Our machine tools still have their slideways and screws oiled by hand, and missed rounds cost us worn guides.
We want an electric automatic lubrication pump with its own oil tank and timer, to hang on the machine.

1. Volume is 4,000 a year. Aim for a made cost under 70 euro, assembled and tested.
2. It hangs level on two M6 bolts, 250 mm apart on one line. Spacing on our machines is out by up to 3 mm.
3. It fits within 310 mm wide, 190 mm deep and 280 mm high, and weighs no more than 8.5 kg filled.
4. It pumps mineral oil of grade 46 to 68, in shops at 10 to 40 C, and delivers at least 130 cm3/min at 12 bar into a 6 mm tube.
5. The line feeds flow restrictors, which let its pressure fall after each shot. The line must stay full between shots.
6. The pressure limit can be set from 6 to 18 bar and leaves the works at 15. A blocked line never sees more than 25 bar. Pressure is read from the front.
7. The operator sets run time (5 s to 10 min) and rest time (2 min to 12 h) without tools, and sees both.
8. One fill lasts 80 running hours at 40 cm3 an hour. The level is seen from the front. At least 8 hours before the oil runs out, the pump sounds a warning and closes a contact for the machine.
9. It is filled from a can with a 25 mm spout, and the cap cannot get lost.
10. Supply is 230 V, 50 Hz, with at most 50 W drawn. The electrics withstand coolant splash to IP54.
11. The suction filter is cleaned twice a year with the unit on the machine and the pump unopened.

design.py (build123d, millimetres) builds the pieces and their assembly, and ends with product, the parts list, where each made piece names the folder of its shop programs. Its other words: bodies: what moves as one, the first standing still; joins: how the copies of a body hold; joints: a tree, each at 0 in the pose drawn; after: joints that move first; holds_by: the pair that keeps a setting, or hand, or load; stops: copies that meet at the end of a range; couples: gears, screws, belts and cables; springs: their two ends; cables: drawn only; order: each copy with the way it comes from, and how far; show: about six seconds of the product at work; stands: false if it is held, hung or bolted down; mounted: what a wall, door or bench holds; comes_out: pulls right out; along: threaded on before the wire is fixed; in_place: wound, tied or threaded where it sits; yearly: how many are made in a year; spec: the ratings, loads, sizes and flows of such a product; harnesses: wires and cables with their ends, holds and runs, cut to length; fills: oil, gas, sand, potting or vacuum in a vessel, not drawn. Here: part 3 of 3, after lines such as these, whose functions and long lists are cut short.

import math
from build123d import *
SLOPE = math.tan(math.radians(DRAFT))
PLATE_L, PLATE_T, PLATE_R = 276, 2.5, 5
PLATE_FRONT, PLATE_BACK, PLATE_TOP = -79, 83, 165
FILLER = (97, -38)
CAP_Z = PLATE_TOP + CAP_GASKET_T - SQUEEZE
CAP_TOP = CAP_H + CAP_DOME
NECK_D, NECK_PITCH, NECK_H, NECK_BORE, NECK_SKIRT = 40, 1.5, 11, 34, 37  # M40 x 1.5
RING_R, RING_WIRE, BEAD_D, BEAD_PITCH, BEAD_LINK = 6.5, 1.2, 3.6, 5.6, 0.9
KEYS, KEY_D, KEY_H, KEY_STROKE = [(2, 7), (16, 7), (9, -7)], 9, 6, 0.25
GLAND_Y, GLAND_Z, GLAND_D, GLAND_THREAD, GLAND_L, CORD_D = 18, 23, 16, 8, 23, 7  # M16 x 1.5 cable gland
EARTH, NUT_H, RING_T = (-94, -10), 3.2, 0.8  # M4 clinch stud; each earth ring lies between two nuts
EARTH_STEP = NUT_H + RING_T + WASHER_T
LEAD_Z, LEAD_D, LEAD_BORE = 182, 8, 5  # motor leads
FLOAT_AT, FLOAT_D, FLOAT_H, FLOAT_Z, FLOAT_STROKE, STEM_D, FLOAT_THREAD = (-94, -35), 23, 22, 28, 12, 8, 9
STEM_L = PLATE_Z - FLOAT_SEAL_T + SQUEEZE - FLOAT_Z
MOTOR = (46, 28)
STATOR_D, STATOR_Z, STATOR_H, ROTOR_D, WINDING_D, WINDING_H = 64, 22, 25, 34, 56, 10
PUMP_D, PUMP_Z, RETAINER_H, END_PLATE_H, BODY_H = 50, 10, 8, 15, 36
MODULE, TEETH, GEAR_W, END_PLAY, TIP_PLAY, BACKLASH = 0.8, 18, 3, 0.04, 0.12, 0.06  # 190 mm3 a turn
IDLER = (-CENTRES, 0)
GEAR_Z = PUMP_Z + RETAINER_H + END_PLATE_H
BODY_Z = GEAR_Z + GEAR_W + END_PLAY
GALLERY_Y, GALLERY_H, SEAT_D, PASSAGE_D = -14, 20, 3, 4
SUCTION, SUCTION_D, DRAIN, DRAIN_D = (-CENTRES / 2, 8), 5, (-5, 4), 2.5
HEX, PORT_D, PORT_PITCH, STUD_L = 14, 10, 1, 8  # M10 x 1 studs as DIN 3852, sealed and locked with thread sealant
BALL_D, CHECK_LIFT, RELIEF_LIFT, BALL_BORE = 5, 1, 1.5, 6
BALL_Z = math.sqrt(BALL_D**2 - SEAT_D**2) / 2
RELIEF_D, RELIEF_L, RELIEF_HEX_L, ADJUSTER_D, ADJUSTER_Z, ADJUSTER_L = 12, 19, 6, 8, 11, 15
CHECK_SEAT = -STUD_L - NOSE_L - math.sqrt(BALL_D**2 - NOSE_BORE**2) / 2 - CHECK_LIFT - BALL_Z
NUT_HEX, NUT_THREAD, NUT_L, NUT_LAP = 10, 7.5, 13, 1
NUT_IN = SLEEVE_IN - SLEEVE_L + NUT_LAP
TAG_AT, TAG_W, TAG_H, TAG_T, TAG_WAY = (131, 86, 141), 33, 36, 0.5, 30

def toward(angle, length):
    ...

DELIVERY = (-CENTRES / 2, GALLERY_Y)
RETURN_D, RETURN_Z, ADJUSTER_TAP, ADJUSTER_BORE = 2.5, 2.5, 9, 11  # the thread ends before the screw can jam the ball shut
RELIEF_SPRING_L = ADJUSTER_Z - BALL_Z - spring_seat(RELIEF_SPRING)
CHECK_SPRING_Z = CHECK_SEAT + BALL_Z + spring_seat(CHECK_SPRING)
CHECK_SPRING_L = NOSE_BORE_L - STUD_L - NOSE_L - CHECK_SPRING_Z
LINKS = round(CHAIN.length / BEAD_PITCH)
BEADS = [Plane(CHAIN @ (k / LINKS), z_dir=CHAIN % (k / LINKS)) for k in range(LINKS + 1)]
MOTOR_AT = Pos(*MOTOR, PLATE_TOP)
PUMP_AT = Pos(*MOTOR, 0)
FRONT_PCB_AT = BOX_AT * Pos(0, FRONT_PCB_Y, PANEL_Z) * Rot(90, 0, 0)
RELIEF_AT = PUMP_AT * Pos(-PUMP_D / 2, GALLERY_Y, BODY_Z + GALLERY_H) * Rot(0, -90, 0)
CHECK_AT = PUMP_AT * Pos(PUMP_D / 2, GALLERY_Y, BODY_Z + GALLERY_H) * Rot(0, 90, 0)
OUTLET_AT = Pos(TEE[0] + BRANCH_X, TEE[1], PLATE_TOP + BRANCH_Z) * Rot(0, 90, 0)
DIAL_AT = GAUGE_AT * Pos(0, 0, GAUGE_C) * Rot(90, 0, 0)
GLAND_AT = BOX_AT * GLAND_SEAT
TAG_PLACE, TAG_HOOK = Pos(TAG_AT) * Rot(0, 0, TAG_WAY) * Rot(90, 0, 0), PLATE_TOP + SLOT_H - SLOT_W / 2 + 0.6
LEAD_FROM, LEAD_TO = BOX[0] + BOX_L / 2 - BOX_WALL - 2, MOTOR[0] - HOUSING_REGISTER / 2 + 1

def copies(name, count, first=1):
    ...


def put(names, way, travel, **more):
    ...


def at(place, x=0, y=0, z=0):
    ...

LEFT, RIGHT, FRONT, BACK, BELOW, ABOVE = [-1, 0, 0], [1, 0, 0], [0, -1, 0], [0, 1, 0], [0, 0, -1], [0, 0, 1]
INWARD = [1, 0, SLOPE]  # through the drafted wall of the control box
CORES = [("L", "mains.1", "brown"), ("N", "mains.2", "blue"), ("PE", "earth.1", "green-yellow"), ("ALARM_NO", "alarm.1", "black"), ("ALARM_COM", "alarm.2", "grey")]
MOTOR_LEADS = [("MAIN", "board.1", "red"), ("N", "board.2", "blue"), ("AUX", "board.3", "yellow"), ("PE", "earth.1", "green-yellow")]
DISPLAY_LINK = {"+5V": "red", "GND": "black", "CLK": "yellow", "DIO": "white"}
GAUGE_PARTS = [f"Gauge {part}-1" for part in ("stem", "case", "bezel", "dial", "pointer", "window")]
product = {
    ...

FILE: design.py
    "joints": [
        {"name": "motor", "type": "hinge", "on": "frame", "moves": "rotor", "at": at(MOTOR_AT), "axis": BELOW},
        {"name": "idler", "type": "hinge", "on": "frame", "moves": "idler", "at": at(PUMP_AT, *IDLER, GEAR_Z), "axis": BELOW},
        {"name": "relief valve", "type": "slide", "on": "frame", "moves": "relief ball", "at": at(RELIEF_AT, z=BALL_Z), "axis": LEFT, "range": [0, RELIEF_LIFT]},
        # The range sets 21 to 5 bar; further out the spring goes slack and the screw comes out
        {"name": "relief setting", "type": "screw", "on": "frame", "moves": "relief screw", "at": at(RELIEF_AT), "axis": LEFT, "pitch": 1,
         "range": [-300, 600], "after": {"relief locknut": 360}, "holds_by": ["Locknut-1", "Relief body-1"]},
        {"name": "relief locknut", "type": "screw", "on": "relief screw", "moves": "relief locknut", "at": at(RELIEF_AT), "axis": LEFT, "pitch": 1,
         "range": [0, 360 * (ADJUSTER_Z + ADJUSTER_L - RELIEF_L)], "comes_out": True},
        {"name": "check valve", "type": "slide", "on": "frame", "moves": "check ball", "at": at(CHECK_AT, z=CHECK_SEAT + BALL_Z), "axis": RIGHT, "range": [0, CHECK_LIFT]},
        {"name": "pointer", "type": "hinge", "on": "frame", "moves": "pointer", "at": at(DIAL_AT), "axis": BACK, "range": [0, 270], "holds_by": "load"},
        {"name": "float", "type": "slide", "on": "frame", "moves": "float", "at": [*FLOAT_AT, FLOAT_Z], "axis": ABOVE, "range": [0, FLOAT_STROKE], "holds_by": "load"},
        {"name": "cap", "type": "screw", "on": "frame", "moves": "cap", "at": [*FILLER, CAP_Z], "axis": ABOVE,
         "pitch": NECK_PITCH, "range": [0, 2520], "comes_out": True},
        {"name": "swivel", "type": "hinge", "on": "cap", "moves": "swivel", "at": [*FILLER, CAP_Z + CAP_TOP], "axis": ABOVE},
        *[{"name": key, "type": "slide", "on": "frame", "moves": key, "at": at(FRONT_PCB_AT, *p, KEY_H), "axis": BACK, "range": [0, KEY_STROKE]}
          for key, p in zip(("up key", "down key", "set key"), KEYS)],
    ],
    "stops": [
        {"joint": "relief valve", "at": 0, "between": ["Valve ball-1", "Relief body-1"]},
        {"joint": "relief valve", "at": RELIEF_LIFT, "between": ["Valve ball-1", "Relief screw-1"]},
        {"joint": "relief locknut", "at": 0, "between": ["Locknut-1", "Relief body-1"]},
        {"joint": "check valve", "at": 0, "between": ["Valve ball-2", "Pump body-1"]},
        {"joint": "check valve", "at": CHECK_LIFT, "between": ["Valve ball-2", "Check fitting-1"]},
        *[{"joint": "float", "at": end, "between": ["Float-1", "Float switch stem-1"]} for end in (0, FLOAT_STROKE)],
    ],
    "couples": [{"follows": "idler", "drive": "motor", "ratio": -1, "between": ["Idler gear-1", "Drive gear-1"]}],
    "springs": [
        {"copy": "Relief spring-1", "from": ["relief ball", at(RELIEF_AT, z=ADJUSTER_Z - RELIEF_SPRING_L)], "to": ["relief screw", at(RELIEF_AT, z=ADJUSTER_Z)]},
        {"copy": "Check spring-1", "from": ["check ball", at(CHECK_AT, z=CHECK_SPRING_Z)], "to": ["frame", at(CHECK_AT, z=CHECK_SPRING_Z + CHECK_SPRING_L)]},
    ],
    "cables": [
        {"d": BEAD_LINK, "finish": "nickel", "through": [  # the links between the beads
            ["frame" if k > 1 else "swivel", list(p.origin), list(p.z_dir)] for k, p in enumerate(BEADS)]},
        {"d": 0.8, "finish": "white plastic", "through": [  # nylon loop of the tag
            ["frame", [TAG_AT[0], PLATE_BACK - PLATE_T - 0.5, TAG_HOOK - 6], ABOVE], ["frame", [TAG_AT[0], PLATE_BACK - PLATE_T / 2, TAG_HOOK], BACK],
            ["frame", [TAG_AT[0], PLATE_BACK + 1, TAG_HOOK - 6], BELOW], ["frame", at(TAG_PLACE, 0, 8, 1.5), BELOW],
            ["frame", at(TAG_PLACE, 0, 1.1, TAG_T / 2), list(toward(TAG_WAY + 90, 1))], ["frame", at(TAG_PLACE, 0, 10, -0.6), ABOVE]]},
    ],
    "harnesses": [  # the supply cable goes on to the machine's cabinet
        {"name": "Supply", "after": "Power board-1",
         "ends": {"site": {"by": "open", "at": at(GLAND_AT, z=GLAND_L + 2), "out": INWARD},
                  "jacket": {"by": "strip", "at": at(GLAND_AT, z=-GLAND_THREAD - 1), "along": INWARD},
                  "mains": {"board": "Power board-1", "ref": "J1"}, "alarm": {"board": "Power board-1", "ref": "J3"},
                  "earth": {"on": "Earth stud-1", "by": "ring M4", "at": [*EARTH, PLATE_TOP + NUT_H], "out": BACK, "row": ABOVE}},
         "holds": {"gland": {"by": "Cable gland-1", "at": at(GLAND_AT, z=GLAND_L - 5), "along": INWARD}},
         "runs": [["site", 7, "gland", 27, "jacket"], ["jacket", 60, [-88, 17, 202], [-94, 24, 210], [-99, 26, 197], "mains"],
                  ["jacket", 44, [-93, 8, 201], "alarm"], ["jacket", 85, [-88, 20, 180], [-91, 33, 176], [-99, 24, 173], "earth"]],
         "cables": [{"kind": "5x0.75 mains cable", "d": CORD_D, "from": "site", "to": "jacket",
                     "cores": [[net, str(k), str(k), colour, 0.3] for k, (net, _, colour) in enumerate(CORES, 1)]}],
         "wires": [[net, f"jacket.{k}", pin, f"0.75 mm2 {colour}", 0.3] for k, (net, pin, colour) in enumerate(CORES, 1)]},
        {"name": "Motor leads", "after": "Earth nut-2",
         "ends": {"stator": {"on": "Motor stator-1", "by": "lead", "at": [MOTOR[0] - WINDING_D / 2, MOTOR[1], LEAD_Z], "out": LEFT},
                  "board": {"board": "Power board-1", "ref": "J2"},
                  "earth": {"on": "Earth stud-1", "by": "ring M4", "at": [*EARTH, PLATE_TOP + EARTH_STEP + NUT_H], "out": BACK, "row": ABOVE,
                            "fitted_in_place": True}},
         "holds": {"fork": {"at": [LEAD_FROM - 2, MOTOR[1], LEAD_Z], "along": LEFT}},
         "runs": [{"via": ["stator", 25.5, "fork"], "cover": "sleeve"}, ["fork", 70, [-16, 36, 192], [-14, 28, 206], [-12, 20, 194], "board"],
                  ["fork", 145, [-24, 36, 173], [-45, 43, 171], [-85, 42, 171], [-96, 24, 172], "earth"]],
         "wires": [[net, f"stator.{k}", pin, f"AWG22 {colour}", 0.3] for k, (net, pin, colour) in enumerate(MOTOR_LEADS, 1)]},
        {"name": "Float leads", "after": "Power board-1",
         "ends": {"reed": {"on": "Float switch stem-1", "by": "lead", "at": [*FLOAT_AT, FLOAT_Z + STEM_L + FLOAT_THREAD], "out": ABOVE},
                  "board": {"board": "Power board-1", "ref": "J4"}},
         "runs": [["reed", 55, "board"]],
         "wires": [[net, f"reed.{k}", f"board.{k}", "AWG26 black", 0.01] for k, net in enumerate(("FLOAT", "GND"), 1)]},
        {"name": "Display link", "after": "Power board-1",
         "ends": {"display": {"board": "Display board-1", "ref": "J1"}, "board": {"board": "Power board-1", "ref": "J5"}},
         "runs": [["display", 50, "board"]],
         "wires": [[net, f"board.{k}", f"display.{k}", f"AWG26 {colour}", 0.1] for k, (net, colour) in enumerate(DISPLAY_LINK.items(), 1)]},
    ],
    "order": [
        {"group": "relief", "steps": [
            {"put": ["Relief body-1"]}, put("Valve ball-1", LEFT, 25), put("Relief spring-1", LEFT, 25), put("Relief screw-1", LEFT, 20), put("Locknut-1", LEFT, 12)]},
        {"group": "pump", "steps": [
            {"put": ["Pump body-1"]}, put("Shaft seal-1", ABOVE, 15), put(["Idler pin-1", *copies("Dowel", 2)], BELOW, 25),
            put("Drive shaft-1", BELOW, 130), put("Drive pin-1", RIGHT, 30), put("Drive gear-1", BELOW, 20), put("Idler gear-1", BELOW, 20),
            put("Gear plate-1", BELOW, 20), put("End plate-1", BELOW, 20), put("Screen retainer-1", BELOW, 10),
            put(copies("Lock washer", 4, 9), BELOW, 10), put(copies("Pump screw", 4), BELOW, 40),
            put("Suction screen-1", BELOW, 10), put("Screen clip-1", BELOW, 10),
            put("@relief", LEFT, 15), put("Valve ball-2", RIGHT, 25), put("Check spring-1", RIGHT, 25), put("Check fitting-1", RIGHT, 20),
            put("Coupling-1", ABOVE, 20), put("Coupling pin-2", FRONT, 15), put("Pump column-1", ABOVE, 90),
            put(copies("Lock washer", 4, 5), ABOVE, 100), put(copies("Column screw", 4), ABOVE, 100),
            put("Sleeve-1", RIGHT, 15), put("Tube nut-1", RIGHT, 15), put("Riser-1", RIGHT, 25),
            put("Tube nut-2", ABOVE, 30), put("Sleeve-2", ABOVE, 15)]},
        {"group": "tee", "steps": [{"put": ["Outlet tee-1"]}, put("Tee pin-1", BELOW, 10)]},
        {"group": "armature", "steps": [
            {"put": ["Motor shaft-1"]}, put("Motor rotor-1", BELOW, 75),
            put(["Bearing inner ring-1", "Bearing outer ring-1"], BELOW, 35), put(["Bearing inner ring-2", "Bearing outer ring-2"], ABOVE, 10)]},
        {"group": "motor", "steps": [
            {"put": ["Motor housing-1"]}, put("Motor stator-1", BELOW, 60), put("Stator screw-1", BACK, 10), put("@armature", BELOW, 70),
            put("Wave washer-1", BELOW, 25), put("End shield-1", BELOW, 35), put(copies("Shield screw", 2), BELOW, 15), put("Coupling pin-1", RIGHT, 15)]},
        {"group": "display", "steps": [
            {"put": ["Display board-1"]}, put([*copies("Display", 2), *copies("Display segments", 2)], FRONT, 10),
            put([*copies("Key switch", 3), *copies("Key", 3)], FRONT, 10)]},
        {"group": "box", "steps": [
            {"put": ["Control box-1"]}, put(copies("Lid insert", 2), ABOVE, 10), put("Floor gasket-1", BELOW, 5), put("Sound membrane-1", INWARD, 5),
            put(["Cable gland-1", "Gland seal-1"], [-1, 0, -SLOPE], 15), put("Gland locknut-1", INWARD, 10),
            put("@display", FRONT, 15), put(copies("Board screw", 2, 5), FRONT, 20), put("Front panel-1", FRONT, 5), put("Panel film-1", FRONT, 5)]},
        {"group": "lid", "steps": [{"put": ["Box lid-1"]}, put("Lid gasket-1", BELOW, 10)]},
        {"group": "tank", "steps": [{"put": ["Reservoir-1"]}, put(copies("Tank insert", 6), ABOVE, 12), put("Tank gasket-1", ABOVE, 5)]},
        {"group": "cap", "steps": [{"put": ["Filler cap-1"]}, put("Cap post-1", ABOVE, 10), {"put": ["Post clip-1"], "path": [[-5, 0, 0], [0, 0, -20]]}]},
        {"put": ["Cover plate-1"]},
        put(["Earth stud-1", *copies("Clinch nut", 4)], BELOW, 20), put("Earth nut-1", ABOVE, 20), put("Filler neck-1", ABOVE, 10),
        put("@tee", ABOVE, 10), put("Bulkhead union-1", BELOW, 15),
        put("@motor", ABOVE, 30), put("@pump", BELOW, 40), put(copies("Lock washer", 4), BELOW, 10), put(copies("Motor screw", 4), BELOW, 25),
        put(GAUGE_PARTS, ABOVE, 15), put("Sleeve-3", RIGHT, 15), put("Tube nut-3", RIGHT, 15),
        put(["Float switch stem-1", "Float switch seal-1", "Float-1"], BELOW, 15), put("Locknut-2", ABOVE, 15),
        put("@box", ABOVE, 45), put(copies("Box screw", 4), ABOVE, 50), {"put": ["Lead bush-1"], "path": [[-25, 0, 0], [0, 0, 35]]},
        put("Power board-1", ABOVE, 40), put(copies("Board screw", 4), ABOVE, 45),
        *[put(part, ABOVE, 45) for part in ("Lock washer-13", "Earth nut-2", "Lock washer-14", "Earth nut-3")],
        put("@lid", ABOVE, 20), put(copies("Lid screw", 2), ABOVE, 50),
        put("@tank", BELOW, 170), put([*copies("Tank screw", 5), "Chain anchor-1"], ABOVE, 15),
        put("Cap gasket-1", ABOVE, 15), put("Filler strainer-1", ABOVE, 35), put("@cap", ABOVE, 15),
        {"put": copies("Split ring", 2), "in_place": "opened"}, {"put": copies("Chain end", 2), "in_place": "opened"},
        {"put": copies("Chain bead", LINKS - 1), "in_place": "threaded"},  # the chain is bought whole and cut to length
        put("Inspection tag-1", BACK, 10),  # it is cut off before the pump is bolted to the machine
    ],
    "show": [
        {"move": {"float": FLOAT_STROKE}, "seconds": 1},
        {"move": {"set key": KEY_STROKE}, "seconds": 0.3},
        {"move": {"set key": 0}, "light": True, "seconds": 0.3},
        {"move": {"motor": 720, "check valve": CHECK_LIFT, "pointer": 100}, "seconds": 1.5, "steady": True},
        {"move": {"motor": 1800, "relief valve": RELIEF_LIFT}, "seconds": 2, "steady": True},
        {"move": {"check valve": 0, "relief valve": 0, "pointer": 0}, "seconds": 1},
    ],
    "fills": [{"in": "Reservoir-1", "of": "mineral oil", "litres": 4}],
    "spec": {
        "volts": 230, "watts": 35, "ip": 54, "size": [277, None, 246], "grams": 7500,  # filled
        "mates": [["Outlet tee-1", "M10x1"], ["Cover plate-1", "holes 250"]],
        "loads": [{"in": part, "bar": 15} for part in ("Riser-1", "Outlet tee-1", "Pump body-1")] + [{"joint": "motor", "newton_metres": 0.08}],
        "flows": [
            {"of": "mineral oil", "bar": 0, "in": at(PUMP_AT, z=PUMP_Z + 2), "out": at(PUMP_AT, SUCTION[0], -GALLERY_Y, GEAR_Z + GEAR_W / 2), "bore": 2},
            {"of": "mineral oil", "bar": 15, "in": at(PUMP_AT, *DELIVERY, BODY_Z + 2), "out": at(OUTLET_AT, z=NUT_L - NUT_IN - 1),
             "open": {"check valve": CHECK_LIFT}, "shut": {"check valve": 0}, "bore": 2},
            {"of": "mineral oil", "bar": 15, "in": at(RELIEF_AT, z=1 - STUD_L), "out": at(RELIEF_AT, 0, HEX / 2 - 1, RETURN_Z),
             "open": {"relief valve": RELIEF_LIFT}, "shut": {"relief valve": 0}, "bore": 2}],
    },
    "stands": False,
    "mounted": ["Cover plate-1"],
}
